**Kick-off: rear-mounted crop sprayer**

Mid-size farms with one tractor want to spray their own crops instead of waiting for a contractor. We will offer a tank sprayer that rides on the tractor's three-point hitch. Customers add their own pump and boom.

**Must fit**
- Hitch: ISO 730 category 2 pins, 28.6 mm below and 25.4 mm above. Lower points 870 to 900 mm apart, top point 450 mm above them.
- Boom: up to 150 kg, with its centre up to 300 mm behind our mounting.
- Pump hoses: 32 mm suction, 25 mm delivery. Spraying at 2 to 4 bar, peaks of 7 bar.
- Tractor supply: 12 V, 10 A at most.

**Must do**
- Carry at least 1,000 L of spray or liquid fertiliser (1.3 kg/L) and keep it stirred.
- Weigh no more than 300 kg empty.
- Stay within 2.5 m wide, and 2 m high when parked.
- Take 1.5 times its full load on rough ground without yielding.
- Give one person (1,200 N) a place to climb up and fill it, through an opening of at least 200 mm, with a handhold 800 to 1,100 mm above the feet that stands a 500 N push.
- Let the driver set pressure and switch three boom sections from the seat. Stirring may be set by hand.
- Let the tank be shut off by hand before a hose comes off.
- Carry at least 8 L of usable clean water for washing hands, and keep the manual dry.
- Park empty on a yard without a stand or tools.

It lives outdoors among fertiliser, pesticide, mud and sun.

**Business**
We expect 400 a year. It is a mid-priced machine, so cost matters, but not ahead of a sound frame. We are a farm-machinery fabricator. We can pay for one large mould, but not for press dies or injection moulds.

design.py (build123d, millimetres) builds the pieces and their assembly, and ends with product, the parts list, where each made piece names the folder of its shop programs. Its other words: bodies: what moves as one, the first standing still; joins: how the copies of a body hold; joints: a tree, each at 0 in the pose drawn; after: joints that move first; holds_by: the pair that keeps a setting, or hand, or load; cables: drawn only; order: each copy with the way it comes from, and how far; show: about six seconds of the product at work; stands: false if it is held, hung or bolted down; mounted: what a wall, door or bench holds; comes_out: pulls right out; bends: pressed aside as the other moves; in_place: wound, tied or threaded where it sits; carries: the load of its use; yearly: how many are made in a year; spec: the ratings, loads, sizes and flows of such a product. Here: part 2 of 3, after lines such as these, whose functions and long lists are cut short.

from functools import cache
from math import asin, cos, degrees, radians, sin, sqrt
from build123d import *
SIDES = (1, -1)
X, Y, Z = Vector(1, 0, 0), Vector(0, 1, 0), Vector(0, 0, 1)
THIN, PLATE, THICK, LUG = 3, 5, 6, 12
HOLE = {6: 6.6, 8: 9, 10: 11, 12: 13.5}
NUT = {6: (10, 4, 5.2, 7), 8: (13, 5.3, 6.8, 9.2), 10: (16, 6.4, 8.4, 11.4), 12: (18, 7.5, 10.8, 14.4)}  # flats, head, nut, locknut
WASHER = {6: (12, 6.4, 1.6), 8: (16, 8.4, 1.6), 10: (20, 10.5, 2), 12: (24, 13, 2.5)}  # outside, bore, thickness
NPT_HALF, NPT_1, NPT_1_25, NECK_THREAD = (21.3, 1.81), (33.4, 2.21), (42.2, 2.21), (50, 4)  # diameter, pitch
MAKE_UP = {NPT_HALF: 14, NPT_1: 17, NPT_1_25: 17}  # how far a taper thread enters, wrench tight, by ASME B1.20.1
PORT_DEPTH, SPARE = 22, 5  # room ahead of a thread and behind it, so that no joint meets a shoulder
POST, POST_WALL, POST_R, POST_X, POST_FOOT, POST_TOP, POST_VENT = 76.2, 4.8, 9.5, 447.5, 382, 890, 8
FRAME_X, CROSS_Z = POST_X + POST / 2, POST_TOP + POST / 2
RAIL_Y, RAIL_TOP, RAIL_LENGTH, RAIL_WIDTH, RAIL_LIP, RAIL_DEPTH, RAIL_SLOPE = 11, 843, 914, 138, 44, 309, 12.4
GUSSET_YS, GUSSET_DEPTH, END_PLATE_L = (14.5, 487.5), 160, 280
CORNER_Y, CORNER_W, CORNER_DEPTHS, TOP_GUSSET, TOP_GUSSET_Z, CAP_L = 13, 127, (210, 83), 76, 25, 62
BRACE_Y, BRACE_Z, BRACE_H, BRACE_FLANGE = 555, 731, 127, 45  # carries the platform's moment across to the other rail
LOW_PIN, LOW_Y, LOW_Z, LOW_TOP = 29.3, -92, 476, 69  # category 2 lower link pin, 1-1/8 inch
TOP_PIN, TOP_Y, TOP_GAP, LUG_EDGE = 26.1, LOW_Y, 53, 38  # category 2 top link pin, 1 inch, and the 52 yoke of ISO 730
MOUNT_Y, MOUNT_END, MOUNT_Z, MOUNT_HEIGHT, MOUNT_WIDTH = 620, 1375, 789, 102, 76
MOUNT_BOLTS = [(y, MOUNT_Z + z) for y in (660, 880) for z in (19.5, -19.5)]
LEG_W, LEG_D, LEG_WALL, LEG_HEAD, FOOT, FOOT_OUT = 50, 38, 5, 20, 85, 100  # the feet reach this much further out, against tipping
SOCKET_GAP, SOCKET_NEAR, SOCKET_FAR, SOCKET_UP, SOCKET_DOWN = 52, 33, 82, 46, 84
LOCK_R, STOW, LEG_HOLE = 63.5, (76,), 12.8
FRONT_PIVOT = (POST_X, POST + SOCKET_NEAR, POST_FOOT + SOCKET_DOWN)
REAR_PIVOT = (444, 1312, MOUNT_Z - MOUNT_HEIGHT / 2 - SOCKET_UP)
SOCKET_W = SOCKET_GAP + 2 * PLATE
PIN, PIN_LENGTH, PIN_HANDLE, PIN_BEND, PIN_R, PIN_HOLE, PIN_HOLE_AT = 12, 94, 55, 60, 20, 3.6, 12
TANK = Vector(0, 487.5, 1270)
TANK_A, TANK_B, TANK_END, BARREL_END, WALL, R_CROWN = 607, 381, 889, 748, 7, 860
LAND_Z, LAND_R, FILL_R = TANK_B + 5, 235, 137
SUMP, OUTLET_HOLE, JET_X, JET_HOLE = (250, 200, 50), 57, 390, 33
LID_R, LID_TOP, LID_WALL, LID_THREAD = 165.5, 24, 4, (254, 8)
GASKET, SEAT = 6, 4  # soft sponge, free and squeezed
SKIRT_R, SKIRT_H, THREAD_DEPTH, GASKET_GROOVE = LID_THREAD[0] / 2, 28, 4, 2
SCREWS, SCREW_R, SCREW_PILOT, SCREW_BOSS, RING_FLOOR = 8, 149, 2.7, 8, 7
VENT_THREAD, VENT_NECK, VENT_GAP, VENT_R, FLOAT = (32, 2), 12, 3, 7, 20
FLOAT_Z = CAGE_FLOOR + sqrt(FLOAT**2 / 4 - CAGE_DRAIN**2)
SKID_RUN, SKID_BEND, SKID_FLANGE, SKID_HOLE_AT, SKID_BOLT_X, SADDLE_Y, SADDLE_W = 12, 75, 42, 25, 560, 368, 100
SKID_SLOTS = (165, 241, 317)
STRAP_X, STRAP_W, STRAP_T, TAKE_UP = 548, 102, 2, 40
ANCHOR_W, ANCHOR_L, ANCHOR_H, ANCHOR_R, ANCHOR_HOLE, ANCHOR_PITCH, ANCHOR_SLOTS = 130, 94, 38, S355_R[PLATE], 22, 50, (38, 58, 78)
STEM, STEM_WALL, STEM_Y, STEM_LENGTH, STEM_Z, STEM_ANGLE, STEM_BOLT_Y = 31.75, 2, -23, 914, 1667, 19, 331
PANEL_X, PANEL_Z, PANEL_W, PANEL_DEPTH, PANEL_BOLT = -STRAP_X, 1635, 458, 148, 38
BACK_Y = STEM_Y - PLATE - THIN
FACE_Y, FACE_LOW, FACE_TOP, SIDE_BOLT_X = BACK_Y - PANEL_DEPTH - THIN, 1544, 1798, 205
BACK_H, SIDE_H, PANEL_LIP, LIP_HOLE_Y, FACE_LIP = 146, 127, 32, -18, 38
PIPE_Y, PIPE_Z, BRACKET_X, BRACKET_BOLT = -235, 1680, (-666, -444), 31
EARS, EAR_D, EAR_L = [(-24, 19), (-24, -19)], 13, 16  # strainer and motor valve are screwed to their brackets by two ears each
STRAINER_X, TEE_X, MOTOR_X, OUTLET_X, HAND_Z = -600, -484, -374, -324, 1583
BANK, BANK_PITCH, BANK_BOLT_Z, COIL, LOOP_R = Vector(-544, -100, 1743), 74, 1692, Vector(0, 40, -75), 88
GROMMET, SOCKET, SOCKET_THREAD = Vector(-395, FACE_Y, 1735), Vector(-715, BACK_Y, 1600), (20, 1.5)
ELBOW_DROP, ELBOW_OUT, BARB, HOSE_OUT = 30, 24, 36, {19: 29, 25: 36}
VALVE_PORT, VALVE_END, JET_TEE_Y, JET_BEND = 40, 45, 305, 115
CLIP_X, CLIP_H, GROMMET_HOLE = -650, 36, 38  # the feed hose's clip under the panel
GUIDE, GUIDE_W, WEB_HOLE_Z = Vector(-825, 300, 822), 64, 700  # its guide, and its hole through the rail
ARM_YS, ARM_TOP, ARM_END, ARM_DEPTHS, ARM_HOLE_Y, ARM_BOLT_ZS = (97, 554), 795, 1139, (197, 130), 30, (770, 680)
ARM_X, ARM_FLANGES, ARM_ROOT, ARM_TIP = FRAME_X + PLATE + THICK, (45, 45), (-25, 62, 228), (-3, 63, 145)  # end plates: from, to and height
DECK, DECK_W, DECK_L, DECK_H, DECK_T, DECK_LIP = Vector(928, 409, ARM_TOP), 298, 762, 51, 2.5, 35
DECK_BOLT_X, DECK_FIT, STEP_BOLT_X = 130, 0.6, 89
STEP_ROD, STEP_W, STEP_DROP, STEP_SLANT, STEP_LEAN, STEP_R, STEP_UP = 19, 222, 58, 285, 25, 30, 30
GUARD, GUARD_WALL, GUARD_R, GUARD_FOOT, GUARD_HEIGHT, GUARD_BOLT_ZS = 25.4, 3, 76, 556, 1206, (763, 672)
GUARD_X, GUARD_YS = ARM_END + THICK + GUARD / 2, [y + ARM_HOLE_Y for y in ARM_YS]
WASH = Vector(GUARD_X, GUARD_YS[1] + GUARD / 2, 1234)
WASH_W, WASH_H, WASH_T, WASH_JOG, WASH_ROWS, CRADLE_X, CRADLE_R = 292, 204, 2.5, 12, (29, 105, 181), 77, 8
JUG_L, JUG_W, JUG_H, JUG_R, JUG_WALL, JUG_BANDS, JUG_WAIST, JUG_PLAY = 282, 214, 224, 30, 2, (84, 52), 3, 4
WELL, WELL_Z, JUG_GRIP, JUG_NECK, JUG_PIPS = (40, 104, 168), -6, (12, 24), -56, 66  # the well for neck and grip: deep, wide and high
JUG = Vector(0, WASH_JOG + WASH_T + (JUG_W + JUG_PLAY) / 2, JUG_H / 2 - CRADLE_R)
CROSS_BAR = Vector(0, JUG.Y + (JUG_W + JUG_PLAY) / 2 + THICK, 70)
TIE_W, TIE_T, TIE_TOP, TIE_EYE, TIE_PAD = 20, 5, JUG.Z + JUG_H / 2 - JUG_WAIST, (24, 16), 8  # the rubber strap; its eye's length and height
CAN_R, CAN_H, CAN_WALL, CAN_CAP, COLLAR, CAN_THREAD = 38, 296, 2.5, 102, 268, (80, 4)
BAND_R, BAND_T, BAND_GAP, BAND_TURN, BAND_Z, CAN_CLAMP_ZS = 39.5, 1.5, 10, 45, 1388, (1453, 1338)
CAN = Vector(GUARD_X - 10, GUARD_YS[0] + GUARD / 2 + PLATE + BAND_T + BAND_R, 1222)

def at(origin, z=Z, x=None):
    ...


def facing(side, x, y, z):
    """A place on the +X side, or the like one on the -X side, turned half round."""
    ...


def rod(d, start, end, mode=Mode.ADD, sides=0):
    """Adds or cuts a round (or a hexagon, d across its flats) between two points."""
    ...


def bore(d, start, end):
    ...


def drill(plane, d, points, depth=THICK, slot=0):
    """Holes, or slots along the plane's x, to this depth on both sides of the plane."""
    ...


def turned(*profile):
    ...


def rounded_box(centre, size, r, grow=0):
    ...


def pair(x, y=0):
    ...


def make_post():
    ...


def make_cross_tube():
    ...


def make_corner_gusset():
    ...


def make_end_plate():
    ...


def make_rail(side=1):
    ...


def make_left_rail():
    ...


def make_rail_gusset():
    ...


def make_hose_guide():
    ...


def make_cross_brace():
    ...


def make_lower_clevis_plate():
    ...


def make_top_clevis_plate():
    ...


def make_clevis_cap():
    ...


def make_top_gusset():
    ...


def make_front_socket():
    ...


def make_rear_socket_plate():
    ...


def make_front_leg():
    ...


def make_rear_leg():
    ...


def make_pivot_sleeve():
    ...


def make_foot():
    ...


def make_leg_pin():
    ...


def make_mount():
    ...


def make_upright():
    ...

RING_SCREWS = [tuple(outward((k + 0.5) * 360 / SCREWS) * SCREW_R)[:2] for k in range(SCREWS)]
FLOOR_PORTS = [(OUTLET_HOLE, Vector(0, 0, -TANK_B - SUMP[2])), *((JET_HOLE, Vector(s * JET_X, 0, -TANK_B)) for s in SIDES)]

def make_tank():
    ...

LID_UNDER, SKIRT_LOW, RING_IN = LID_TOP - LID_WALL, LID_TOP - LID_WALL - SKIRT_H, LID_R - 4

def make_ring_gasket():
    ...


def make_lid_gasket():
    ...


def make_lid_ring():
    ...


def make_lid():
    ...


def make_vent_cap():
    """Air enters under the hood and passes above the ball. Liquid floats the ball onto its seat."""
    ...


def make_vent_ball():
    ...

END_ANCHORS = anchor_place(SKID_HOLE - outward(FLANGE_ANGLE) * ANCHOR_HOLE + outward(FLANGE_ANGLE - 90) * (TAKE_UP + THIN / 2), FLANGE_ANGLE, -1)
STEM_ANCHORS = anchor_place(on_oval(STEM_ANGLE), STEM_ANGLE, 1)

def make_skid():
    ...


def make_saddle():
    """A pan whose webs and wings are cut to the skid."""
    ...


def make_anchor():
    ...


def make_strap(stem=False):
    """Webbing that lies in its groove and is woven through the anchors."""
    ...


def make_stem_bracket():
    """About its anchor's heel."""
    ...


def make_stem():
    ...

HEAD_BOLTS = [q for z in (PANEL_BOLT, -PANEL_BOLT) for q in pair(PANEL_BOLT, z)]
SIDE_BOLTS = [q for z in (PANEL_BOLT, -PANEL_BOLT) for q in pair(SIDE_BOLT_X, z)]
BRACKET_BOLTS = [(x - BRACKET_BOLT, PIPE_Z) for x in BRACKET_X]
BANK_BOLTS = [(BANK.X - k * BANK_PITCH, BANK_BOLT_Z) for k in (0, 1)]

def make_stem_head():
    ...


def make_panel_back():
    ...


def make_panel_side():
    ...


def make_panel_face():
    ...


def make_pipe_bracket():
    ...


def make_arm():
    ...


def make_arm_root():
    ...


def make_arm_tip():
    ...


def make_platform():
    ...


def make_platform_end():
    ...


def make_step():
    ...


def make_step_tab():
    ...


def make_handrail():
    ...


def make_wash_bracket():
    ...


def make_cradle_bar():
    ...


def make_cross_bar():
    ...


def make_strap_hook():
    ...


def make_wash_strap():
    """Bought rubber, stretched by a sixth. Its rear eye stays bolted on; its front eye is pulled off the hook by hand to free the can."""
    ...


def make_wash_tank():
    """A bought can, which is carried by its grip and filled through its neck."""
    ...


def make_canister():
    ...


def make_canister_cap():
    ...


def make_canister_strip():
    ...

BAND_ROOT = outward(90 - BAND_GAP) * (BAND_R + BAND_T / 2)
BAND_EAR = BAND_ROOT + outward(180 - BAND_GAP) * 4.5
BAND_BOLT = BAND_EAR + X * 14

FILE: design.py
def make_canister_band():
    with BuildPart() as p:
        with BuildSketch():
            with BuildLine():
                FilletPolyline(BAND_ROOT, BAND_EAR, BAND_EAR + X * 23, radius=1.5 * BAND_T)
                mirror(about=Plane.XZ)
                CenterArc((0, 0), BAND_R + BAND_T / 2, BAND_GAP, 360 - 2 * BAND_GAP)
            trace(line_width=BAND_T)
        extrude(amount=10, both=True)
        drill(Plane.XZ, HOLE[6], [(BAND_BOLT.X, 0)], 12)
    return p.part

# Bought fasteners

@cache
def make_bolt(d, length):
    with BuildPart() as p:
        rod(NUT[d][0], (0, 0, 0), Z * NUT[d][1], sides=6)
        rod(d, (0, 0, 0), -Z * length)
    return p.part


@cache
def make_nut(d):
    flats, _, hexagon, height = NUT[d]
    with BuildPart() as p:
        rod(flats, (0, 0, 0), Z * hexagon, sides=6)
        rod(flats - 1, (0, 0, 0), Z * height)
        bore(d, (0, 0, 0), Z * height)
    return p.part


def make_ear_screw():
    with BuildPart() as p:
        turned((0, -EAR_L), (3, -EAR_L), (3, 0), (5, 0), (5, 6), (0, 6))
        rod(5, Z * 2.7, Z * 6, Mode.SUBTRACT, 6)
    return p.part


def make_ring_screw():
    with BuildPart() as p:
        turned((0, -16), (1.75, -13.2), (1.75, 0), (3.3, 0), (3.3, 1.7), (2.2, 2.9), (0, 2.9))
    return p.part


def wire(d, points, r):
    with BuildPart() as p:
        with BuildLine():
            FilletPolyline(points, radius=r)
        with BuildSketch(Plane(points[0], z_dir=Vector(points[1]) - points[0])):
            Circle(d / 2)
        sweep()
    return p.part


def make_u_bolt(d, tube, reach):
    x = (tube + d) / 2
    return wire(d, [(x, 0, -reach), (x, 0, tube + d / 2), (-x, 0, tube + d / 2), (-x, 0, -reach)], d / 2 + 2)


def make_hairpin():
    return wire(3, [(22, 0, 0), (-42, 0, 0), (-42, 17, 0), (-24, 17, 0), (-10, 4.5, 0), (0, 7.9, 0), (10, 4.5, 0), (22, 11, 0)], 5)


def worm_clamp(section, reach):
    with BuildPart() as p:
        with BuildSketch():
            add(section)
            offset(amount=0.7)
            add(section, mode=Mode.SUBTRACT)
        extrude(amount=6, both=True)
        rod(9, (reach + 4.6, -9, 0), (reach + 4.6, 9, 0))
        rod(8, (reach + 4.6, 9, 0), (reach + 4.6, 15, 0), sides=6)
    return p.part


def make_hose_clamp(d):
    with BuildSketch() as s:
        Circle(HOSE_OUT[d] / 2 - 0.3)
    return worm_clamp(s.sketch, HOSE_OUT[d] / 2 - 0.3)


def make_rail_clamp():
    with BuildSketch() as s, Locations((-PLATE / 2, 0)):
        RectangleRounded(GUARD + PLATE, GUARD, 0.5)
    return worm_clamp(s.sketch, GUARD / 2)


# Bought plumbing

def barb(d, root, way):
    """Adds a hose barb and bores it."""
    teeth = [q for z in range(BARB - 24, BARB, 8) for q in ((d / 2 - 0.5, z), (d / 2 + 0.3, z))]
    with BuildPart() as p:
        turned((d / 2 - 3, 0), (d / 2, 0), (d / 2, BARB - 25), *teeth, (d / 2 - 0.8, BARB), (d / 2 - 3, BARB))
    add(at(root, way) * p.part)


def nipple(thread, port, way, free=SPARE):
    """Adds a taper thread that has entered this port, and its free length behind."""
    rod(thread[0], port - way * free, port + way * MAKE_UP[thread])


def make_elbow(thread, d, threaded=False):
    """About the port that it is screwed into. Its other leg is a barb, or a second thread."""
    corner, neck = -Z * ELBOW_DROP, -Z * (SPARE + THIN)
    with BuildPart() as p:
        rod(d + 8, neck, corner - Z * (d / 2 + 4 + 3 * threaded))
        fillet(faces().sort_by(Axis.Z)[0].edges(), 7)
        rod(thread[0] + 5, neck, neck - Z * 7, sides=6)
        nipple(thread, Vector(), Z, SPARE + THIN)
        if threaded:
            nipple(thread, corner + X * VALVE_PORT, X, VALVE_PORT)
        else:
            rod(d + 3, corner, corner + X * ELBOW_OUT)
            barb(d, corner + X * ELBOW_OUT, X)
        bore(d - 4, Z * PORT_DEPTH, corner - Z * (d / 2 - 2))
        bore(d - 6, corner, corner + X * (ELBOW_OUT + BARB))
    return p.part


def make_hose(d, points, r=0):
    with BuildPart() as p:
        with BuildLine():
            FilletPolyline(points, radius=r) if r else Line(points)
        with BuildSketch(Plane(points[0], z_dir=points[1] - points[0])):
            Circle(HOSE_OUT[d] / 2)
            Circle(d / 2, mode=Mode.SUBTRACT)
        sweep()
    return p.part


def make_hose_clip():
    """About the hose, which runs along x."""
    r = HOSE_OUT[19] / 2
    with BuildPart() as p:
        rod(2 * r + 9, X * 10, -X * 10)
        Box(20, 2 * r + 36, 6)
        rod(13, (0, 0, 0), Z * CLIP_H, sides=6)
        for s in SIDES:
            rod(9, (0, s * (r + 12), -7), (0, s * (r + 12), 7))
        bore(2 * r - 0.6, X * 10, -X * 10)
        bore(8, Z * (CLIP_H - 14), Z * CLIP_H)
    return p.part


def ears(x):
    """Adds two ears with brass inserts, from the face at this x."""
    for y, z in EARS:
        rod(EAR_D, (x, y, z), (x + EAR_L, y, z))
        bore(6, (x, y, z), (x + EAR_L, y, z))


PORT = STRAINER_X - BRACKET_X[0]


def make_strainer_head():
    with BuildPart() as p:
        rod(79, -Z * 40, Z * 24)
        rod(52, X * PORT, -X * PORT)
        ears(-PORT)
        with BuildSketch(Plane.XY.offset(24)):
            Polygon((-17, -2), (6, -2), (6, -6), (17, 0), (6, 6), (6, 2), (-17, 2), align=None)
        extrude(amount=3)
        for s in SIDES:
            bore(NPT_1[0], X * s * PORT, X * s * (PORT - PORT_DEPTH))
            bore(24, X * s * PORT, X * s * 8)
            bore(22, (s * 20, 0, 0), (s * 20, 0, -40))
    return p.part


def make_strainer_bowl():
    with BuildPart() as p:
        turned((0, -140), (35, -140), (40, -135), (40, -62), (45, -62), (45, -40), (35, -40), (35, -134), (0, -134))
        with Locations((0, 0, -51)), PolarLocations(45, 8, 22.5):
            Box(6, 14, 22)
    return p.part


TEE_IN, TEE_OUT, TEE_DOWN = STRAINER_X + PORT - TEE_X, 26, 56


def make_tee():
    with BuildPart() as p:
        nipple(NPT_1, X * TEE_IN, -X)
        rod(50, X * (TEE_IN + SPARE), X * TEE_OUT)
        rod(56, X * (TEE_IN + SPARE), X * (TEE_IN + SPARE + 6))
        rod(44, (0, 0, 0), -Z * TEE_DOWN)
        with BuildSketch(Plane.XY.offset(-TEE_DOWN)):
            RectangleRounded(60, 60, 8)
            with GridLocations(44, 44, 2, 2):
                Circle(3, mode=Mode.SUBTRACT)
        extrude(amount=6)
        bore(24, X * (TEE_IN - PORT_DEPTH), X * TEE_OUT)
        bore(NPT_1[0], X * TEE_OUT, X * (TEE_OUT - PORT_DEPTH))
        bore(14, (0, 0, 0), -Z * TEE_DOWN)
        bore(NPT_HALF[0], -Z * TEE_DOWN, Z * (PORT_DEPTH - TEE_DOWN))
    return p.part


HAND_UP, HAND_DOWN = PIPE_Z - TEE_DOWN - HAND_Z, 27


def make_hand_valve():
    with BuildPart() as p:
        nipple(NPT_HALF, Z * HAND_UP, Z)
        rod(36, Z * (HAND_UP - 18), Z * (HAND_UP - SPARE), sides=6)
        rod(30, -Z * HAND_DOWN, Z * (HAND_UP - SPARE))
        rod(34, Y * 20, -Y * 40, sides=6)
        rod(42, -Y * 40, -Y * 60)
        rod(26, -Y * 60, -Y * 72, sides=6)
        bore(14, Z * (HAND_UP + PORT_DEPTH), -Z * HAND_DOWN)
        bore(NPT_HALF[0], -Z * HAND_DOWN, Z * (17 - HAND_DOWN))
        bore(18.1, Y * 12, -Y * 32)
        bore(12, -Y * 32, -Y * 72)
    return p.part


def make_hand_wheel():
    with BuildPart() as p:
        rod(18, Y * 12, -Y * 12)
        rod(12, -Y * 12, -Y * 84)
        rod(52, -Y * 82, -Y * 96)
        for k in range(10):
            lobe = Vector(24, 0, 0).rotate(Axis.Y, 36 * k)
            rod(9, lobe - Y * 83, lobe - Y * 94)
        bore(6, -Y * 94, -Y * 96)
    return p.part


MOTOR_PORT, MOTOR_IN, MOTOR_OUT = TEE_X + TEE_OUT - MOTOR_X, BRACKET_X[1] - MOTOR_X, OUTLET_X - MOTOR_X


def make_motor_valve():
    with BuildPart() as p:
        nipple(NPT_1, X * MOTOR_PORT, -X, MOTOR_IN - MOTOR_PORT)
        rod(60, X * MOTOR_IN, X * (MOTOR_IN + 8))
        rod(46, X * MOTOR_IN, X * MOTOR_OUT)
        ears(MOTOR_IN)
        rod(50, X * (MOTOR_OUT - 14), X * (MOTOR_OUT - 2), sides=8)
        with BuildSketch(Plane.XY.offset(18)):
            RectangleRounded(82, 82, 8)
        extrude(amount=12)
        for z, size in ((30, 68), (106, 60)):
            with BuildSketch(Plane.XY.offset(z)):
                RectangleRounded(size, size, 9)
        loft()
        with Locations((0, 0, 31)), GridLocations(70, 70, 2, 2):
            Cylinder(3.5, 4)
        bore(24, X * (MOTOR_PORT - PORT_DEPTH), X * MOTOR_OUT)
        bore(NPT_1[0], X * MOTOR_OUT, X * (MOTOR_OUT - PORT_DEPTH))
    return p.part


def make_section_valves():
    drop, reach = BANK_BOLT_Z - BANK.Z, FACE_Y + THIN - BANK.Y
    end = -X * (2 * BANK_PITCH + 22)
    with BuildPart() as p:
        rod(HOSE_OUT[25], X * 22, end)
        rod(44, -X * 8, X * 8)
        add(at(-X * 56, X, Z) * make_hose_clamp(25))  # the clamp that joins its sections
        rod(14, end, end - X * 8, sides=6)  # plug in the 1/4 NPT port for the tube of the cab's gauge
        barb(25, X * 22, X)
        for k in range(3):
            x = -X * k * BANK_PITCH
            rod(33, x, x - Z * 100)
            rod(36, x + COIL - Y * 32, x + COIL + Y * 15)
            barb(19, x - Z * 100, -Z)
            if k < 2:
                rod(18, x + Z * drop, x + Vector(0, reach, drop))
                bore(6, x + Vector(0, reach, drop), x + Vector(0, reach + 18, drop))
            bore(13, x, x - Z * 100)
        bore(19, X * 22, -X * (2 * BANK_PITCH + 12))
    return p.part


def make_grommet(hole, inner, t, lip):
    r = hole / 2
    with BuildPart() as p:
        turned((inner / 2, -lip), (r + lip, -lip), (r + lip, 0), (r, 0), (r, t), (r + lip, t), (r + lip, t + lip), (inner / 2, t + lip))
    return p.part


def make_socket():
    with BuildPart() as p:
        rod(SOCKET_THREAD[0], -Z * 16, Z * 18)
        rod(28, (0, 0, 0), Z * 3)
        bore(16, Z * 6, Z * 18)
    return p.part


FITTING_DOWN, FITTING_SEAT = 30, WALL + 2.6


def make_outlet():
    with BuildPart() as p:
        rod(OUTLET_HOLE - 1, -Z * FITTING_DOWN, Z * FITTING_SEAT)
        rod(84, Z * FITTING_SEAT, Z * (FITTING_SEAT + 5))
        rod(130, Z * 36, Z * 40)
        with Locations((0, 0, 25)), PolarLocations(32, 4):
            Cylinder(4, 24)
        bore(32, -Z * FITTING_DOWN, Z * 20)
        bore(NPT_1_25[0], -Z * FITTING_DOWN, Z * (PORT_DEPTH - FITTING_DOWN))
    return p.part


def make_agitator():
    with BuildPart() as p:
        rod(JET_HOLE - 1, -Z * FITTING_DOWN, Z * FITTING_SEAT)
        rod(44, Z * FITTING_SEAT, Z * 24, sides=6)
        rod(24, Z * 24, Z * 56)
        rod(20, (-50, 0, 42), (50, 0, 42))
        for s in SIDES:
            rod(30, (s * 45, 0, 42), (s * 105, 0, 42))
            bore(18, (s * 55, 0, 42), (s * 105, 0, 42))
            bore(14, (s * 64, -20, 42), (s * 64, 20, 42))
        bore(5, (-60, 0, 42), (60, 0, 42))
        bore(14, -Z * FITTING_DOWN, Z * 48)
        bore(NPT_HALF[0], -Z * FITTING_DOWN, Z * (PORT_DEPTH - FITTING_DOWN))
    return p.part


def ring(outer, inner, height, sides=0):
    with BuildPart() as p:
        rod(outer, (0, 0, 0), Z * height, sides=sides)
        bore(inner, (0, 0, 0), Z * height)
    return p.part


def make_hose_tee():
    with BuildPart() as p:
        rod(25, X * 16, -X * 16)
        rod(22, (0, 0, 0), Y * 16)
        for way in (X, -X, Y):
            barb(19, way * 16, way)
            bore(13, (0, 0, 0), way * 16)
    return p.part

def make_ball_valve():
    with BuildPart() as p:
        rod(62, Y * VALVE_END, -Y * VALVE_END)
        rod(76, -Y * 22, -Y * 43, sides=8)
        rod(26, (0, 0, 0), X * 40)
        barb(32, -Y * VALVE_END, -Y)
        bore(26, Y * VALVE_END, -Y * VALVE_END)
        bore(NPT_1_25[0], Y * VALVE_END, Y * (VALVE_END - PORT_DEPTH))
        bore(40.1, -X * 20, X * 20)
        bore(12.1, (0, 0, 0), X * 40)
    return p.part


def make_valve_handle():
    with BuildPart() as p:
        rod(40, -X * 19.95, X * 19.95)
        rod(12, (0, 0, 0), X * 44)
        add(rounded_box((48, -35, 0), (12, 100, 22), 4))
        bore(26, Y * 25, -Y * 25)
    return p.part


TAP_X = 36

def make_tap():
    with BuildPart() as p:
        rod(60, X * 4, X * 21)
        for k in range(4):
            grip = Vector(0, 29, 0).rotate(Axis.X, 90 * k + 45)
            rod(6, grip + X * 4, grip + X * 21)
        rod(40, X * 21, X * 26)
        rod(22, X * 26, X * TAP_X)
        rod(25, (TAP_X, 0, 20), (TAP_X, 0, -30))
        rod(21, (TAP_X, 0, -30), (TAP_X, 0, -60))
        bore(NECK_THREAD[0], X * 4, X * 17)
        bore(9, (0, 0, 0), X * TAP_X)
        bore(16.1, (TAP_X, 0, 14), (TAP_X, 0, -14))
        bore(10.1, (TAP_X, 0, 20), (TAP_X, 0, -60))
    return p.part


def make_tap_lever():
    with BuildPart() as p:
        rod(16, -Z * 13.95, Z * 13.95)
        rod(10, (0, 0, 0), Z * 22)
        rod(22, Z * 20.5, Z * 28)
        rod(6, Z * 24.5, (38, 0, 24.5))
        bore(9, -Z * 14, Z * 6)
        bore(8, (0, 0, 0), -Y * 9)
    return p.part


# Where the pieces sit

LAND, PANEL, PIPE = TANK + Z * LAND_Z, Vector(PANEL_X, 0, PANEL_Z), Vector(0, PIPE_Y, PIPE_Z)
FRONT_LEGS = [Location((s * FRONT_PIVOT[0], *FRONT_PIVOT[1:])) for s in SIDES]
REAR_LEGS = [Location((s * REAR_PIVOT[0], *REAR_PIVOT[1:]), (0, 0, 180)) for s in SIDES]
PIVOTS = [place.position for place in FRONT_LEGS + REAR_LEGS]
HAIRPIN_WAYS = [(Y * s - Z).normalized() for s in (1, 1, -1, -1)]
PINS = [at(q + Vector(SOCKET_W / 2 + 3 + PIN_HOLE_AT, 0, -LOCK_R), -X, way) for q, way in zip(PIVOTS, HAIRPIN_WAYS)]
HAIRPINS = [place * Location(Z * PIN_HOLE_AT, (0, 0, 180)) for place in PINS]
STRAPS = [Location(TANK + X * s * STRAP_X) for s in SIDES]
STRAP_ENDS, STEM_FEET = [strap * place for strap in STRAPS for place in END_ANCHORS], [STRAPS[1] * place for place in STEM_ANCHORS]
SKID_BOLTS = [Vector(s * SKID_BOLT_X, TANK.Y + t * SKID_SLOTS[1], RAIL_TOP) for s in SIDES for t in SIDES]
DECK_END = DECK + Vector(0, DECK_L / 2, DECK_H / 2)
STEP = DECK_END + Vector(0, THICK + STEP_ROD / 2, STEP_UP)
NECK, HAND = WASH + JUG + Vector(JUG_L / 2, 0, JUG_NECK), Vector(TEE_X, PIPE_Y, HAND_Z)
BAND = Location((CAN.X, CAN.Y, BAND_Z), (0, 0, BAND_TURN))
OUTLET, *JETS = (TANK + port for _, port in FLOOR_PORTS)
SUCTION, *JET_ELBOWS = (q - Z * (FITTING_DOWN + ELBOW_DROP) for q in (OUTLET, *JETS))
VALVE, JET_TEE = SUCTION - Y * (VALVE_PORT + VALVE_END), Vector(0, JET_TEE_Y, JET_ELBOWS[0].Z)
LOOP_ELBOW = PIPE + X * (OUTLET_X + ELBOW_DROP)
LOOP_CORNER = Vector(LOOP_ELBOW.X, BANK.Y, BANK.Z)
LOOP_WAY, INLET_WAY = (LOOP_CORNER - LOOP_ELBOW).normalized(), -Y.rotate(Axis.X, 50)
INLET, BREATHER = at(PIPE + X * BRACKET_X[0], X, INLET_WAY), LAND + Z * LID_TOP
HOSE_START = ELBOW_OUT + 5
LOOP_HOSE = [LOOP_ELBOW + LOOP_WAY * HOSE_START, LOOP_CORNER, BANK + X * 24]
JET_HOSE = [Vector(JET_X, TANK.Y - JET_TEE_Y - HOSE_START), X * JET_X, X * 18]
JET_HOSES = [Location(JET_TEE, (0, turn, 0)) for turn in (0, 180)]
FEED_ELBOW, WEB_HOLE = HAND - Z * (HAND_DOWN + ELBOW_DROP), Vector(-FRAME_X, GUIDE.Y, WEB_HOLE_Z)
CLIP = Vector(CLIP_X, BACK_Y + LIP_HOLE_Y, PANEL_Z - BACK_H / 2 - CLIP_H)
FEED_HOSE = [FEED_ELBOW + Y * HOSE_START, Vector(TEE_X, CLIP.Y, CLIP.Z), CLIP - X * 165, Vector(-872, 120, 1170), GUIDE + Z * 110,
             Vector(GUIDE.X, GUIDE.Y, WEB_HOLE_Z), WEB_HOLE + X * 90, JET_TEE - Y * 275, JET_TEE - Y * 18]


def hose_ends(points):
    ends = ((points[0], (points[1] - points[0]).normalized()), (points[-1], (points[-2] - points[-1]).normalized()))
    return [at(q + way * 14, way, way.cross(X if abs(way.X) < 0.5 else Y)) for q, way in ends]


# Bolts without a grip have no locknut and go in with threadlocker. The strap bolts are set by turns, not by torque:
# five past snug stretch the webbing 0.6 %, to about 2 kN. A hexagon inside an anchor is held still, with a flat towards the bend.
BOLTS = {  # size, length, grip and the places of the heads
    "Mount": (12, 30, 2 * PLATE, [at((s * (FRAME_X + PLATE), y, z), X * s) for s in SIDES for y, z in MOUNT_BOLTS]),
    "Pivot": (12, 80, SOCKET_W, [at(q + X * SOCKET_W / 2, X) for q in PIVOTS]),
    "Skid": (12, 30, 0, [at(q - Z * (PLATE + WASHER[12][2]), -Z) for q in SKID_BOLTS]),
    "Strap": (10, 80, PLATE + TAKE_UP + THIN, [a * at((x, PLATE, ANCHOR_HOLE), Y, X) for a in STRAP_ENDS for x, _ in pair(ANCHOR_PITCH / 2)]),
    "Stem": (10, 25, THIN + PLATE, [a * at((x, -THIN, ANCHOR_HOLE), -Y, X) for a in STEM_FEET for x, _ in pair(ANCHOR_PITCH / 2)]),
    "Head": (8, 20, PLATE + THIN, [at(PANEL + Vector(x, STEM_Y, z), Y) for x, z in HEAD_BOLTS]),
    "Back": (8, 20, 2 * THIN, [at(PANEL + Vector(x, BACK_Y + THIN, z), Y) for x, z in SIDE_BOLTS]),
    "Face": (8, 20, 2 * THIN, [at(PANEL + Vector(x, FACE_Y, z), -Y) for x, z in SIDE_BOLTS]),
    "Bracket": (8, 20, WASHER[8][2] + 2 * THIN, [at((x, FACE_Y + THIN + WASHER[8][2], z), Y) for x, z in BRACKET_BOLTS]),
    "Clip": (8, 12, 0, [at(CLIP + Z * (CLIP_H + THIN))]),
    "Valve": (6, 16, 0, [at((x, FACE_Y, z), -Y) for x, z in BANK_BOLTS]),
    "Arm": (12, 30, PLATE + THICK, [at((ARM_X, y, z), X) for y in GUARD_YS for z in ARM_BOLT_ZS]),
    "Platform": (10, 25, WASHER[10][2] + THIN + DECK_T, [
        at((DECK.X + s * DECK_BOLT_X, y, ARM_TOP - THIN - WASHER[10][2]), -Z) for y in GUARD_YS for s in SIDES]),
    "Step": (12, 30, 2 * THICK, [at(DECK_END + Vector(s * STEP_BOLT_X, THICK, 0), Y) for s in SIDES]),
    "Wash strap": (6, 16, 0, [at(WASH + CROSS_BAR + Y * (THICK + TIE_PAD + WASHER[6][2]), Y)]),
    "Band": (6, 25, 2 * BAND_EAR.Y + BAND_T, [BAND * at(BAND_BOLT + Y * BAND_T / 2, Y)]),
}
U_BOLTS = {  # size, tube, reach, grip and the places on the tube's seat
    "Stem": (8, STEM, 16, THIN, [at((PANEL_X, TANK.Y + s * STEM_BOLT_Y, STEM_Z), Z, X) for s in SIDES]),
    "Handrail": (6, GUARD, 16, THICK, [at((ARM_END + THICK, y, z), X, Y) for y in GUARD_YS for z in GUARD_BOLT_ZS]),
    "Wash": (6, GUARD, 14, WASH_T + WASHER[6][2], [at(WASH + Z * z, -Y, X) for z in WASH_ROWS[::2]]),
}
WASHERS = {name: (BOLTS | U_BOLTS)[name][0] for name in ("Skid", "Bracket", "Platform", "Wash strap", "Wash")}


def bolts(name):
    d, length, _, places = BOLTS[name]
    return [place * make_bolt(d, length) for place in places]


def nuts(name):
    d, _, grip, places = BOLTS[name]
    return [place * at(-Z * grip, -Z) * make_nut(d) for place in places]


def washers(name):
    d, _, _, places = BOLTS[name]
    return [place * Rot(180, 0, 0) * ring(*WASHER[d]) for place in places]


def u_bolts(name):
    return [place * make_u_bolt(*U_BOLTS[name][:3]) for place in U_BOLTS[name][4]]


def u_seats(name):
    d, tube, _, grip, places = U_BOLTS[name]
    return [place * Pos(s * (tube + d) / 2, 0, -grip) for place in places for s in SIDES]


def u_nuts(name):
    return [seat * Rot(180, 0, 0) * make_nut(U_BOLTS[name][0]) for seat in u_seats(name)]


if __name__ == "__main__":
    assembly = Compound(children=[
        Location((0, POST / 2, CROSS_Z)) * make_cross_tube(),  # Cross tube-1
        *[Location((s * POST_X, POST / 2, POST_FOOT)) * make_post() for s in SIDES],  # Post
        *[facing(s, FRAME_X - POST, CORNER_Y, POST_TOP) * make_corner_gusset() for s in SIDES],  # Corner gusset
        Location((FRAME_X, RAIL_Y, RAIL_TOP)) * make_rail(),  # Right rail-1
        Location((-FRAME_X, RAIL_Y, RAIL_TOP)) * make_left_rail(),  # Left rail-1
        *[Location((s * (FRAME_X + PLATE / 2), 0, RAIL_TOP)) * make_end_plate() for s in SIDES],  # End plate
        *[facing(s, FRAME_X, y, RAIL_TOP) * make_rail_gusset() for y in GUSSET_YS for s in SIDES],  # Rail gusset
        Location(GUIDE) * make_hose_guide(),  # Hose guide-1
        Location((0, BRACE_Y, BRACE_Z)) * make_cross_brace(),  # Cross brace-1
        *[Location((s * POST_X + t * (POST + LUG) / 2, LOW_Y, LOW_Z)) * make_lower_clevis_plate() for s in SIDES for t in SIDES],  # Lower clevis plate
        *[Location((s * POST_X, 0, LOW_Z + LOW_TOP)) * make_clevis_cap() for s in SIDES],  # Clevis cap
        *[Location((s * (TOP_GAP + LUG) / 2, TOP_Y, CROSS_Z)) * make_top_clevis_plate() for s in SIDES],  # Top clevis plate
        *[Location((s * (TOP_GAP / 2 + LUG), 0, CROSS_Z + TOP_GUSSET_Z), (0, 90 - 90 * s, 0)) * make_top_gusset() for s in SIDES],  # Top gusset
        *[place * make_front_socket() for place in FRONT_LEGS],  # Front socket
        *[Location((s * FRAME_X, MOUNT_Y, MOUNT_Z), (0, 90 - 90 * s, 0)) * make_mount() for s in SIDES],  # Mount
        *[Location((s * FRAME_X, MOUNT_END, MOUNT_Z), (0, 90 - 90 * s, 0)) * make_upright() for s in SIDES],  # Upright
        *[place * Pos(s * (SOCKET_GAP + PLATE) / 2, 0) * make_rear_socket_plate() for place in REAR_LEGS for s in SIDES],  # Rear socket plate
        *[place * make_front_leg() for place in FRONT_LEGS],  # Front leg
        *[place * make_rear_leg() for place in REAR_LEGS],  # Rear leg
        *[Location((q.X + s * FOOT_OUT / 2, q.Y, 0)) * make_foot() for s, q in zip(2 * SIDES, PIVOTS)],  # Foot
        *[Location(q) * make_pivot_sleeve() for q in PIVOTS],  # Pivot sleeve
        *[place * make_leg_pin() for place in PINS],  # Leg pin
        *[place * make_hairpin() for place in HAIRPINS],  # Hairpin
        Location(TANK) * make_skid(),  # Skid-1
        *[Location((s * SKID_BOLT_X, TANK.Y, RAIL_TOP)) * make_saddle() for s in SIDES],  # Saddle
        Location(TANK) * make_tank(),  # Tank-1
        Location(LAND) * make_ring_gasket(),  # Ring gasket-1
        Location(LAND) * make_lid_ring(),  # Lid ring-1
        *[Location(LAND + Vector(x, y, RING_FLOOR)) * make_ring_screw() for x, y in RING_SCREWS],  # Ring screw
        Location(LAND) * make_lid(),  # Lid-1
        Location(LAND + Z * (LID_UNDER - GASKET)) * make_lid_gasket(),  # Lid gasket-1
        Location(BREATHER) * make_vent_cap(),  # Vent cap-1
        Location(BREATHER + Z * FLOAT_Z) * make_vent_ball(),  # Vent ball-1
        STRAPS[0] * make_strap(),  # Strap-1
        STRAPS[1] * make_strap(stem=True),  # Stem strap-1
        *[place * make_anchor() for place in STRAP_ENDS + STEM_FEET],  # Anchor
        *[place * make_stem_bracket() for place in STEM_FEET],  # Stem bracket
        Location((PANEL_X, STEM_Y, STEM_Z + STEM / 2)) * make_stem(),  # Stem-1
        Location(PANEL + Y * STEM_Y) * make_stem_head(),  # Stem head-1
        Location(PANEL + Y * BACK_Y) * make_panel_back(),  # Panel back-1
        *[Location(PANEL + Y * (BACK_Y - PANEL_DEPTH / 2), (0, 0, turn)) * make_panel_side() for turn in (0, 180)],  # Panel side
        Location(PANEL + Y * FACE_Y) * make_panel_face(),  # Panel face-1
        *[Location((x, FACE_Y, PIPE_Z)) * make_pipe_bracket() for x in BRACKET_X],  # Pipe bracket
        *[at(PIPE + Vector(x - THIN, y, z), -X) * make_ear_screw() for x in BRACKET_X for y, z in EARS],  # Ear screw
        Location(PIPE + X * STRAINER_X) * make_strainer_head(),  # Strainer head-1
        Location(PIPE + X * STRAINER_X) * make_strainer_bowl(),  # Strainer bowl-1
        Location(PIPE + X * TEE_X) * make_tee(),  # Tee-1
        Location(HAND) * make_hand_valve(),  # Hand valve-1
        Location(HAND) * make_hand_wheel(),  # Hand wheel-1
        Location(PIPE + X * MOTOR_X) * make_motor_valve(),  # Motor valve-1
        Location(BANK) * make_section_valves(),  # Section valves-1
        at(GROMMET, Y) * make_grommet(12, 7, THIN, 2),  # Grommet-1
        at(SOCKET + Y * THIN, Y) * make_socket(),  # Socket-1
        at(SOCKET, -Y) * ring(24, SOCKET_THREAD[0], 5, 6),  # Socket nut-1
        *[place * make_elbow(NPT_1, 25) for place in (INLET, at(PIPE + X * OUTLET_X, -X, LOOP_WAY))],  # Panel elbow
        *[place * make_elbow(NPT_HALF, 19) for place in (at(HAND - Z * HAND_DOWN, Z, Y), *(at(q - Z * FITTING_DOWN, Z, -Y) for q in JETS))],  # Agitator elbow
        Location() * make_hose(25, LOOP_HOSE, LOOP_R),  # Loop hose-1
        *[place * make_hose_clamp(25) for place in hose_ends(LOOP_HOSE)],  # Loop clamp
        Location(OUTLET) * make_outlet(),  # Outlet-1
        Location(OUTLET + Z * WALL) * ring(84, OUTLET_HOLE - 1, 3),  # Outlet gasket-1

        at(OUTLET, -Z) * ring(75, OUTLET_HOLE - 1, 14, 6),  # Outlet nut-1
        at(OUTLET - Z * FITTING_DOWN, Z, -Y) * make_elbow(NPT_1_25, 34, threaded=True),  # Outlet elbow-1
        Location(VALVE) * make_ball_valve(),  # Ball valve-1
        Location(VALVE) * make_valve_handle(),  # Valve handle-1
        *[Location(q) * make_agitator() for q in JETS],  # Agitator
        *[Location(q + Z * WALL) * ring(44, JET_HOLE - 1, 3) for q in JETS],  # Agitator gasket
        *[at(q, -Z) * ring(44, JET_HOLE - 1, 12, 6) for q in JETS],  # Agitator nut
        *[place * make_hose(19, JET_HOSE, JET_BEND) for place in JET_HOSES],  # Agitator hose
        *[place * end * make_hose_clamp(19) for place in JET_HOSES for end in hose_ends(JET_HOSE)],  # Agitator clamp
        Location(JET_TEE, (0, 0, 180)) * make_hose_tee(),  # Hose tee-1
        Location() * make_hose(19, FEED_HOSE, JET_BEND),  # Feed hose-1
        *[place * make_hose_clamp(19) for place in hose_ends(FEED_HOSE)],  # Feed clamp

        Location(CLIP) * make_hose_clip(),  # Hose clip-1
        *[place * make_grommet(GROMMET_HOLE, HOSE_OUT[19], PLATE, 3) for place in (at(GUIDE), at(WEB_HOLE, -X))],  # Hose grommet
        *[Location((ARM_X, y, ARM_TOP)) * make_arm() for y in ARM_YS],  # Arm
        *[Location((ARM_X - THICK, y, ARM_TOP)) * make_arm_root() for y in ARM_YS],  # Arm root
        *[Location((ARM_END, y, ARM_TOP)) * make_arm_tip() for y in ARM_YS],  # Arm tip
        Location(DECK) * make_platform(),  # Platform-1
        *[Location(DECK + Vector(0, s * (DECK_L - THICK) / 2, DECK_H / 2)) * make_platform_end() for s in SIDES],  # Platform end
        Location(STEP) * make_step(),  # Step-1
        *[Location(DECK_END + Vector(s * STEP_BOLT_X, THICK / 2, 0), (0, 90 - 90 * s, 0)) * make_step_tab() for s in SIDES],  # Step tab
        Location((GUARD_X, GUARD_YS[0], GUARD_FOOT)) * make_handrail(),  # Handrail-1
        Location(WASH) * make_wash_bracket(),  # Wash bracket-1
        *[Location(WASH + X * s * CRADLE_X) * make_cradle_bar() for s in SIDES],  # Cradle bar
        Location(WASH + CROSS_BAR) * make_cross_bar(),  # Cross bar-1
        Location(WASH) * make_strap_hook(),  # Strap hook-1
        Location(WASH) * make_wash_strap(),  # Wash strap-1
        Location(WASH + JUG) * make_wash_tank(),  # Wash tank-1
        Location(NECK) * make_tap(),  # Tap-1
        Location(NECK + X * TAP_X) * make_tap_lever(),  # Tap lever-1
        Location((GUARD_X, GUARD_YS[0] + GUARD / 2, sum(CAN_CLAMP_ZS) / 2)) * make_canister_strip(),  # Canister strip-1
        BAND * make_canister_band(),  # Canister band-1
        *[at((GUARD_X, GUARD_YS[0], z), Z, -Y) * make_rail_clamp() for z in CAN_CLAMP_ZS],  # Rail clamp
        Location(CAN) * make_canister(),  # Canister-1
        Location(CAN + Z * COLLAR) * make_canister_cap(),  # Canister cap-1
        *bolts("Mount"),  # Mount bolt
        *nuts("Mount"),  # Mount nut
        *bolts("Pivot"),  # Pivot bolt
        *nuts("Pivot"),  # Pivot nut
        *bolts("Skid"),  # Skid bolt
        *washers("Skid"),  # Skid washer
        *[Location(q + Z * PLATE) * ring(19, 12, 9.5, 4) for q in SKID_BOLTS],  # Weld nut
        *bolts("Strap"),  # Strap bolt
        *nuts("Strap"),  # Strap nut
        *bolts("Stem"),  # Stem bolt
        *nuts("Stem"),  # Stem nut
        *bolts("Head"),  # Head bolt
        *nuts("Head"),  # Head nut
        *bolts("Back"),  # Back bolt
        *nuts("Back"),  # Back nut
        *bolts("Face"),  # Face bolt
        *nuts("Face"),  # Face nut
        *bolts("Bracket"),  # Bracket bolt
        *washers("Bracket"),  # Bracket washer
        *nuts("Bracket"),  # Bracket nut
        *bolts("Clip"),  # Clip bolt
        *bolts("Valve"),  # Valve bolt
        *bolts("Arm"),  # Arm bolt
        *nuts("Arm"),  # Arm nut
        *bolts("Platform"),  # Platform bolt
        *washers("Platform"),  # Platform washer
        *nuts("Platform"),  # Platform nut
        *bolts("Step"),  # Step bolt
        *nuts("Step"),  # Step nut
        *bolts("Wash strap"),  # Wash strap bolt
        *washers("Wash strap"),  # Wash strap washer
        *bolts("Band"),  # Band bolt
        *nuts("Band"),  # Band nut
        *u_bolts("Stem"),  # Stem U-bolt
        *u_nuts("Stem"),  # Stem U-bolt nut
        *u_bolts("Handrail"),  # Handrail U-bolt
        *u_nuts("Handrail"),  # Handrail U-bolt nut
        *u_bolts("Wash"),  # Wash U-bolt
        *[seat * ring(*WASHER[6]) for seat in u_seats("Wash")],  # Wash washer
        *u_nuts("Wash"),  # Wash U-bolt nut
    ])


def made(material, finish, names):
    return {name: {"folder": name.lower().replace(" ", "_"), "material": material, "finish": finish} for name in names.split(", ")}


def bought(what, grams, *threads, material="PP-GF30", finish="black plastic", **more):
    threads = [{"male": male, "d": d, "pitch": pitch, "from": list(start), "to": list(start + way)} for male, (d, pitch), start, way in threads]
    return {"bought": what, "material": material, "finish": finish, "grams": grams, "threads": threads, **more}


def taper(thread, port, way):
    return MALE, thread, port - way * SPARE, way * (SPARE + MAKE_UP[thread])


def ear_threads(x):
    return [(FEMALE, (6, 1), Vector(x, y, z), X * EAR_L) for y, z in EARS]


def copies(name, *numbers):
    return [f"{name}-{k}" for k in numbers or (1,)]


def joined(how, name, *others):
    return [[name, other, how] for other in others]


def put(names, *moves, **more):
    """A step of the assembly: straight moves from the place outward. A bare direction is a move of 120."""
    path = [list(move * 120 if move.length < 1.1 else move) for move in moves or (Z,) if move.length]
    return {"put": names.split(", ") if isinstance(names, str) else names, "path": path, **more}


def group(name, first, steps, *moves, **more):
    return [{"group": name, "steps": [{"put": [first]}, *steps]}, put("@" + name, *moves, **more)]


def axis_of(place):
    return Plane(place).z_dir


def fasten(name, clear=0, *aside, nuts_aside=Vector()):
    """Bolts that point the same way go in together, then their nuts."""
    _, length, grip, places = BOLTS[name]
    ways = {}
    for k, place in enumerate(places, 1):
        ways.setdefault(axis_of(place), []).append(k)
    steps = [put(copies(f"{name} {kind}", *ks), way * (length + 1 + clear), *aside)
             for kind in ["washer"] * (name in WASHERS) + ["bolt"] for way, ks in ways.items()]
    return steps + [put(copies(f"{name} nut", *ks), -way * (length - grip + 1 + clear), nuts_aside) for way, ks in ways.items() if grip]


def clamp_on(name, aside=Vector()):
    _, tube, reach, _, places = U_BOLTS[name]
    way, count = axis_of(places[0]), len(places)
    return [put(copies(f"{name} U-bolt", *range(1, count + 1)), way * (tube + reach + 2)),
            *(put(copies(f"{name} {kind}", *range(1, 2 * count + 1)), -way * reach, aside) for kind in ["washer"] * (name in WASHERS) + ["U-bolt nut"])]


def lead(*points):
    return {"d": 2.5, "finish": "black rubber", "through": [["frame", list(q), list(way)] for q, way in points]}


def flow(bar, start, end, clear, **valves):
    return {"of": "water", "bar": bar, "in": list(start), "out": list(end), "bore": clear, **valves}


O, TWO, FOUR, MALE, FEMALE = Vector(), (1, 2), (1, 2, 3, 4), True, False
GRADE_5, STAINLESS, EPDM, SPONGE = ({"material": m, "finish": f} for m, f in (
    ("bolt steel 23MnB4", "zinc steel"), ("stainless steel 304", "stainless steel"), ("rubber EPDM", "black rubber"), ("foam", "black rubber")))
OUTLET_THREAD, JET_THREAD = (OUTLET_HOLE - 1, 2.3), (JET_HOLE - 1, 1.8)
LEGS = [*copies("Front leg", *TWO), *copies("Rear leg", *TWO)]
FRAME_SIDES = ((1, "Right rail-1", X), (2, "Left rail-1", -X))
HOSES = [("Loop", 1, "Panel elbow-2", "Section valves-1"), ("Feed", 1, "Agitator elbow-1", "Hose tee-1"),
         *(("Agitator", k, f"Agitator elbow-{k + 1}", "Hose tee-1") for k in TWO)]
TERMINALS = [SOCKET + Vector(6.5, -13, 0).rotate(Axis.Y, 45 * k) for k in range(8)]
INLET_MOUTH = (INLET * Pos(57, 0, -ELBOW_DROP)).position
HAIRPIN_OUT, PIN_OUT, LID_OFF = 80, 102, 4 * 360

product = {
    "name": "Three-point-hitch crop sprayer",
    "yearly": 400,
    "pieces": {
        **made("structural steel S355", "grey paint", "Cross tube, Post, Right rail, Left rail, Lower clevis plate, Top clevis plate, Stem, "
               "Mount, Foot, Skid, Anchor, Arm, Arm root, Arm tip, Platform, Platform end, Handrail"),
        **made("mild steel S235", "grey paint", "Corner gusset, End plate, Rail gusset, Cross brace, Clevis cap, Top gusset, Front socket, Rear socket plate, "
               "Upright, Front leg, Rear leg, Saddle, Stem bracket, Stem head, Panel back, Panel side, Panel face, Pipe bracket, Hose guide, "
               "Step, Step tab, Cradle bar, Cross bar, Strap hook, Canister strip"),
        **made("steel DC01", "grey paint", "Wash bracket, Canister band"),
        **made("structural steel S355", "zinc steel", "Pivot sleeve"),
        **made("steel C45", "zinc steel", "Leg pin"),
        **made("HDPE", "white plastic", "Tank"),
        **{f"{name} bolt": {"bought": f"ISO4017 M{d}x{length}"} for name, (d, length, _, _) in BOLTS.items()},
        **{f"{name} nut": {"bought": f"ISO10511 M{d}"} for name, (d, _, grip, _) in BOLTS.items() if grip},
        **{f"{name} U-bolt nut": {"bought": f"ISO10511 M{d}"} for name, (d, *_) in U_BOLTS.items()},
        **{f"{name} U-bolt": bought(f"square U-bolt M{d}, grade 5, for {tube} tube", d * d, *(
            (MALE, (d, (d + 2) / 8), Vector(s * (tube + d) / 2, 0, -reach), Z * 22) for s in SIDES), **GRADE_5) for name, (d, tube, reach, _, _) in U_BOLTS.items()},
        "Valve bolt": {"bought": "ISO4017 M6x16", **STAINLESS},
        **{f"{name} washer": {"bought": f"ISO7089 M{d}"} for name, d in WASHERS.items()},
        "Weld nut": bought("square weld nut DIN 928 M12", 18, (FEMALE, (12, 1.75), O, Z * 9.5), material="mild steel S235", finish="grey paint"),
        "Ear screw": {"bought": f"ISO4762 M6x{EAR_L}", **STAINLESS},
        "Ring screw": {"bought": "TAPPING 3.5x16", **STAINLESS},
        "Hairpin": bought("hairpin clip 3 mm", 8, material="spring steel", finish="zinc steel", flexible=True),
        **{name: bought("polyester webbing 102 mm", 400, material="fabric", finish="black fabric") for name in ("Strap", "Stem strap")},
        "Lid ring": bought("screw-on ring for a 10 inch tank lid", 400, (FEMALE, LID_THREAD, Z * SKIRT_LOW, Z * (SKIRT_H - SEAT)), material="PP"),
        "Lid": bought("10 inch screw lid for tanks", 450, (MALE, LID_THREAD, Z * SKIRT_LOW, Z * (SKIRT_H - GASKET)),
                      (FEMALE, VENT_THREAD, Z * LID_TOP, -Z * VENT_NECK), material="PP"),
        **{f"{name} gasket": bought(f"EPDM sponge {name.lower()} gasket for a 10 inch tank lid", 12, **SPONGE) for name in ("Ring", "Lid")},
        "Vent cap": bought("tank lid breather with float valve", 25, (MALE, VENT_THREAD, O, -Z * VENT_NECK), material="PP"),
        "Vent ball": bought("tank lid breather with float valve", 2, material="PP"),
        "Strainer head": bought("line strainer 1 NPT, 50 mesh", 300, *((FEMALE, NPT_1, X * s * PORT, -X * s * PORT_DEPTH) for s in SIDES), *ear_threads(-PORT)),
        "Strainer bowl": bought("line strainer 1 NPT, 50 mesh", 200),
        "Tee": bought("tee 1 NPT with 1/2 NPT branch", 180, taper(NPT_1, X * TEE_IN, -X), (FEMALE, NPT_1, X * TEE_OUT, -X * PORT_DEPTH),
                      (FEMALE, NPT_HALF, -Z * TEE_DOWN, Z * PORT_DEPTH)),
        "Hand valve": bought("throttling valve 1/2 NPT", 130, taper(NPT_HALF, Z * HAND_UP, Z), (FEMALE, NPT_HALF, -Z * HAND_DOWN, Z * 17)),
        "Hand wheel": bought("throttling valve 1/2 NPT", 50, finish="red plastic"),
        "Motor valve": bought("geared regulating valve 1 NPT, motor 12 V 6 W", 700, taper(NPT_1, X * MOTOR_PORT, -X),
                              (FEMALE, NPT_1, X * MOTOR_OUT, -X * PORT_DEPTH), *ear_threads(MOTOR_IN)),
        "Section valves": bought("bank of three solenoid valves 12 V 30 W each, with gauge port", 1500, *(
            (FEMALE, (6, 1), Vector(x, FACE_Y + THIN, z) - BANK, Y * 18) for x, z in BANK_BOLTS)),
        "Grommet": bought("grommet 12 x 7", 1, **EPDM),
        "Socket": bought("sealed panel socket, 8 poles, 12 V 10 A", 20, (MALE, SOCKET_THREAD, O, -Z * 16), material="PA6"),
        "Socket nut": bought("locknut M20 x 1.5", 3, (FEMALE, SOCKET_THREAD, O, Z * 5), material="PA6"),
        **{f"{name} elbow": bought(f"hose barb elbow {size}", 60, taper(thread, O, Z)) for name, size, thread in (
            ("Panel", "1 NPT x 25", NPT_1), ("Agitator", "1/2 NPT x 19", NPT_HALF))},
        "Outlet elbow": bought("male elbow 1-1/4 NPT", 90, taper(NPT_1_25, O, Z), taper(NPT_1_25, X * VALVE_PORT - Z * ELBOW_DROP, X)),
        "Loop hose": bought("EPDM hose with wire helix 10 bar, bore 25, least bend radius 75", 280, **EPDM),
        **{f"{name} hose": bought("EPDM spray hose 10 bar, bore 19", grams, **EPDM) for name, grams in (("Agitator", 250), ("Feed", 1150))},
        **{f"{name} clamp": bought(f"worm-drive hose clamp {d}", 20, **STAINLESS) for name, d in (("Loop", 36), ("Agitator", 29), ("Feed", 29), ("Rail", 36))},
        "Hose clip": bought("rubber-lined pipe clip 26-30 with M8 boss", 60, (FEMALE, (8, 1.25), Z * CLIP_H, -Z * 14), **STAINLESS),
        "Hose grommet": bought(f"grommet {GROMMET_HOLE} x {HOSE_OUT[19]}", 8, **EPDM),
        "Outlet": bought("anti-vortex tank fitting 1-1/4 NPT", 150, (MALE, OUTLET_THREAD, O, -Z * FITTING_DOWN), (FEMALE, NPT_1_25, -Z * FITTING_DOWN, Z * PORT_DEPTH)),
        "Outlet nut": bought("tank fitting nut 1-1/4", 40, (FEMALE, OUTLET_THREAD, O, Z * 14)),
        "Outlet gasket": bought("tank fitting gasket 1-1/4, EPDM", 10, **EPDM),
        "Agitator": bought("twin jet agitator on a tank fitting 1/2 NPT", 140, (MALE, JET_THREAD, O, -Z * FITTING_DOWN), (FEMALE, NPT_HALF, -Z * FITTING_DOWN, Z * PORT_DEPTH)),
        "Agitator nut": bought("tank fitting nut 1/2", 12, (FEMALE, JET_THREAD, O, Z * 12)),
        "Agitator gasket": bought("tank fitting gasket 1/2, EPDM", 3, **EPDM),
        "Hose tee": bought("hose barb tee 19", 30),
        "Ball valve": bought("ball valve 1-1/4 NPT x 32 barb", 300, (FEMALE, NPT_1_25, Y * VALVE_END, -Y * PORT_DEPTH)),
        "Valve handle": bought("ball valve 1-1/4 NPT x 32 barb", 70, finish="yellow plastic"),
        "Wash tank": bought("blow-moulded 10 L water can", 600, (MALE, NECK_THREAD, Vector(JUG_L / 2 + 2, 0, JUG_NECK), X * 15), material="HDPE", finish="white plastic"),
        "Wash strap": bought("EPDM hold-down strap with two eyes, 300 free", 55, **EPDM),
        "Tap": bought("can cap with self-venting tap", 45, (FEMALE, NECK_THREAD, X * 4, X * 13), material="PP"),
        "Tap lever": bought("can cap with self-venting tap", 8, material="PP", finish="red plastic"),
        "Canister": bought("manual canister 76 x 370 with screw cap", 190, (MALE, CAN_THREAD, Z * COLLAR, Z * (CAN_H - COLLAR)), material="HDPE"),
        "Canister cap": bought("manual canister 76 x 370 with screw cap", 90, (FEMALE, CAN_THREAD, O, Z * (CAN_H - COLLAR)), material="HDPE"),
    },
    "bodies": {
        "frame": [],
        **{f"leg {k}": [leg, f"Foot-{k}"] for k, leg in zip(FOUR, LEGS)},
        **{f"pin {k}": copies("Leg pin", k) for k in FOUR},
        **{f"hairpin {k}": copies("Hairpin", k) for k in FOUR},
        "lid": ["Lid-1", "Lid gasket-1", "Vent cap-1"],
        **{name.lower(): copies(name) for name in ("Vent ball", "Hand wheel", "Valve handle", "Tap lever")},
    },
    "joins": [  # steel is MIG welded
        *(join for k, rail, _ in FRAME_SIDES for join in (
            *joined("weld", f"Post-{k}", "Cross tube-1", rail, *(f"{n}-{k}" for n in ("Corner gusset", "End plate", "Clevis cap", "Front socket"))),
            *joined("weld", "Cross tube-1", *(f"{n}-{k}" for n in ("Corner gusset", "End plate", "Top clevis plate", "Top gusset"))),
            *joined("weld", rail, f"End plate-{k}", "Cross brace-1", *copies("Rail gusset", k, k + 2)),
            *joined("weld", f"Saddle-{k}", "Skid-1", *copies("Weld nut", 2 * k - 1, 2 * k)),
            *joined("weld", f"Post-{k}", *copies("Lower clevis plate", 2 * k - 1, 2 * k)),
            *joined("weld", f"Clevis cap-{k}", *copies("Lower clevis plate", 2 * k - 1, 2 * k)),
            *joined("weld", f"Top gusset-{k}", f"Top clevis plate-{k}"),
            *joined("weld", f"Mount-{k}", f"Upright-{k}", *copies("Rear socket plate", 2 * k - 1, 2 * k)),
            *joined("weld", f"Arm-{k}", f"Arm root-{k}", f"Arm tip-{k}"),
            *joined("weld", f"Cradle bar-{k}", "Wash bracket-1", "Cross bar-1"))),
        *([leg, f"Foot-{k}", "weld"] for k, leg in zip(FOUR, LEGS)),
        *joined("weld", "Platform-1", *copies("Platform end", *TWO)),
        *joined("weld", "Step-1", *copies("Step tab", *TWO)),
        ["Stem-1", "Stem head-1", "weld"], ["Canister strip-1", "Canister band-1", "weld"],
        ["Hose guide-1", "Left rail-1", "weld"], ["Strap hook-1", "Wash bracket-1", "weld"],
        *joined("tie", "Strap-1", *copies("Anchor", *TWO)),  # the webbing is woven, not knotted, and the bolts draw it down
        *joined("tie", "Stem strap-1", *copies("Anchor", 3, 4, 5, 6)),
        *joined("tie", "Tank-1", "Strap-1", "Stem strap-1"),
        ["Canister band-1", "Canister-1", "clamp"], ["Hose clip-1", "Feed hose-1", "clamp"],
        *(join for k in TWO for join in joined("clamp", f"Rail clamp-{k}", "Handrail-1", "Canister strip-1")),
        *(join for name, k, *barbs in HOSES for join in (
            *joined("press", f"{name} hose-{k}", *barbs), *joined("clamp", f"{name} hose-{k}", *copies(f"{name} clamp", 2 * k - 1, 2 * k)))),
    ],
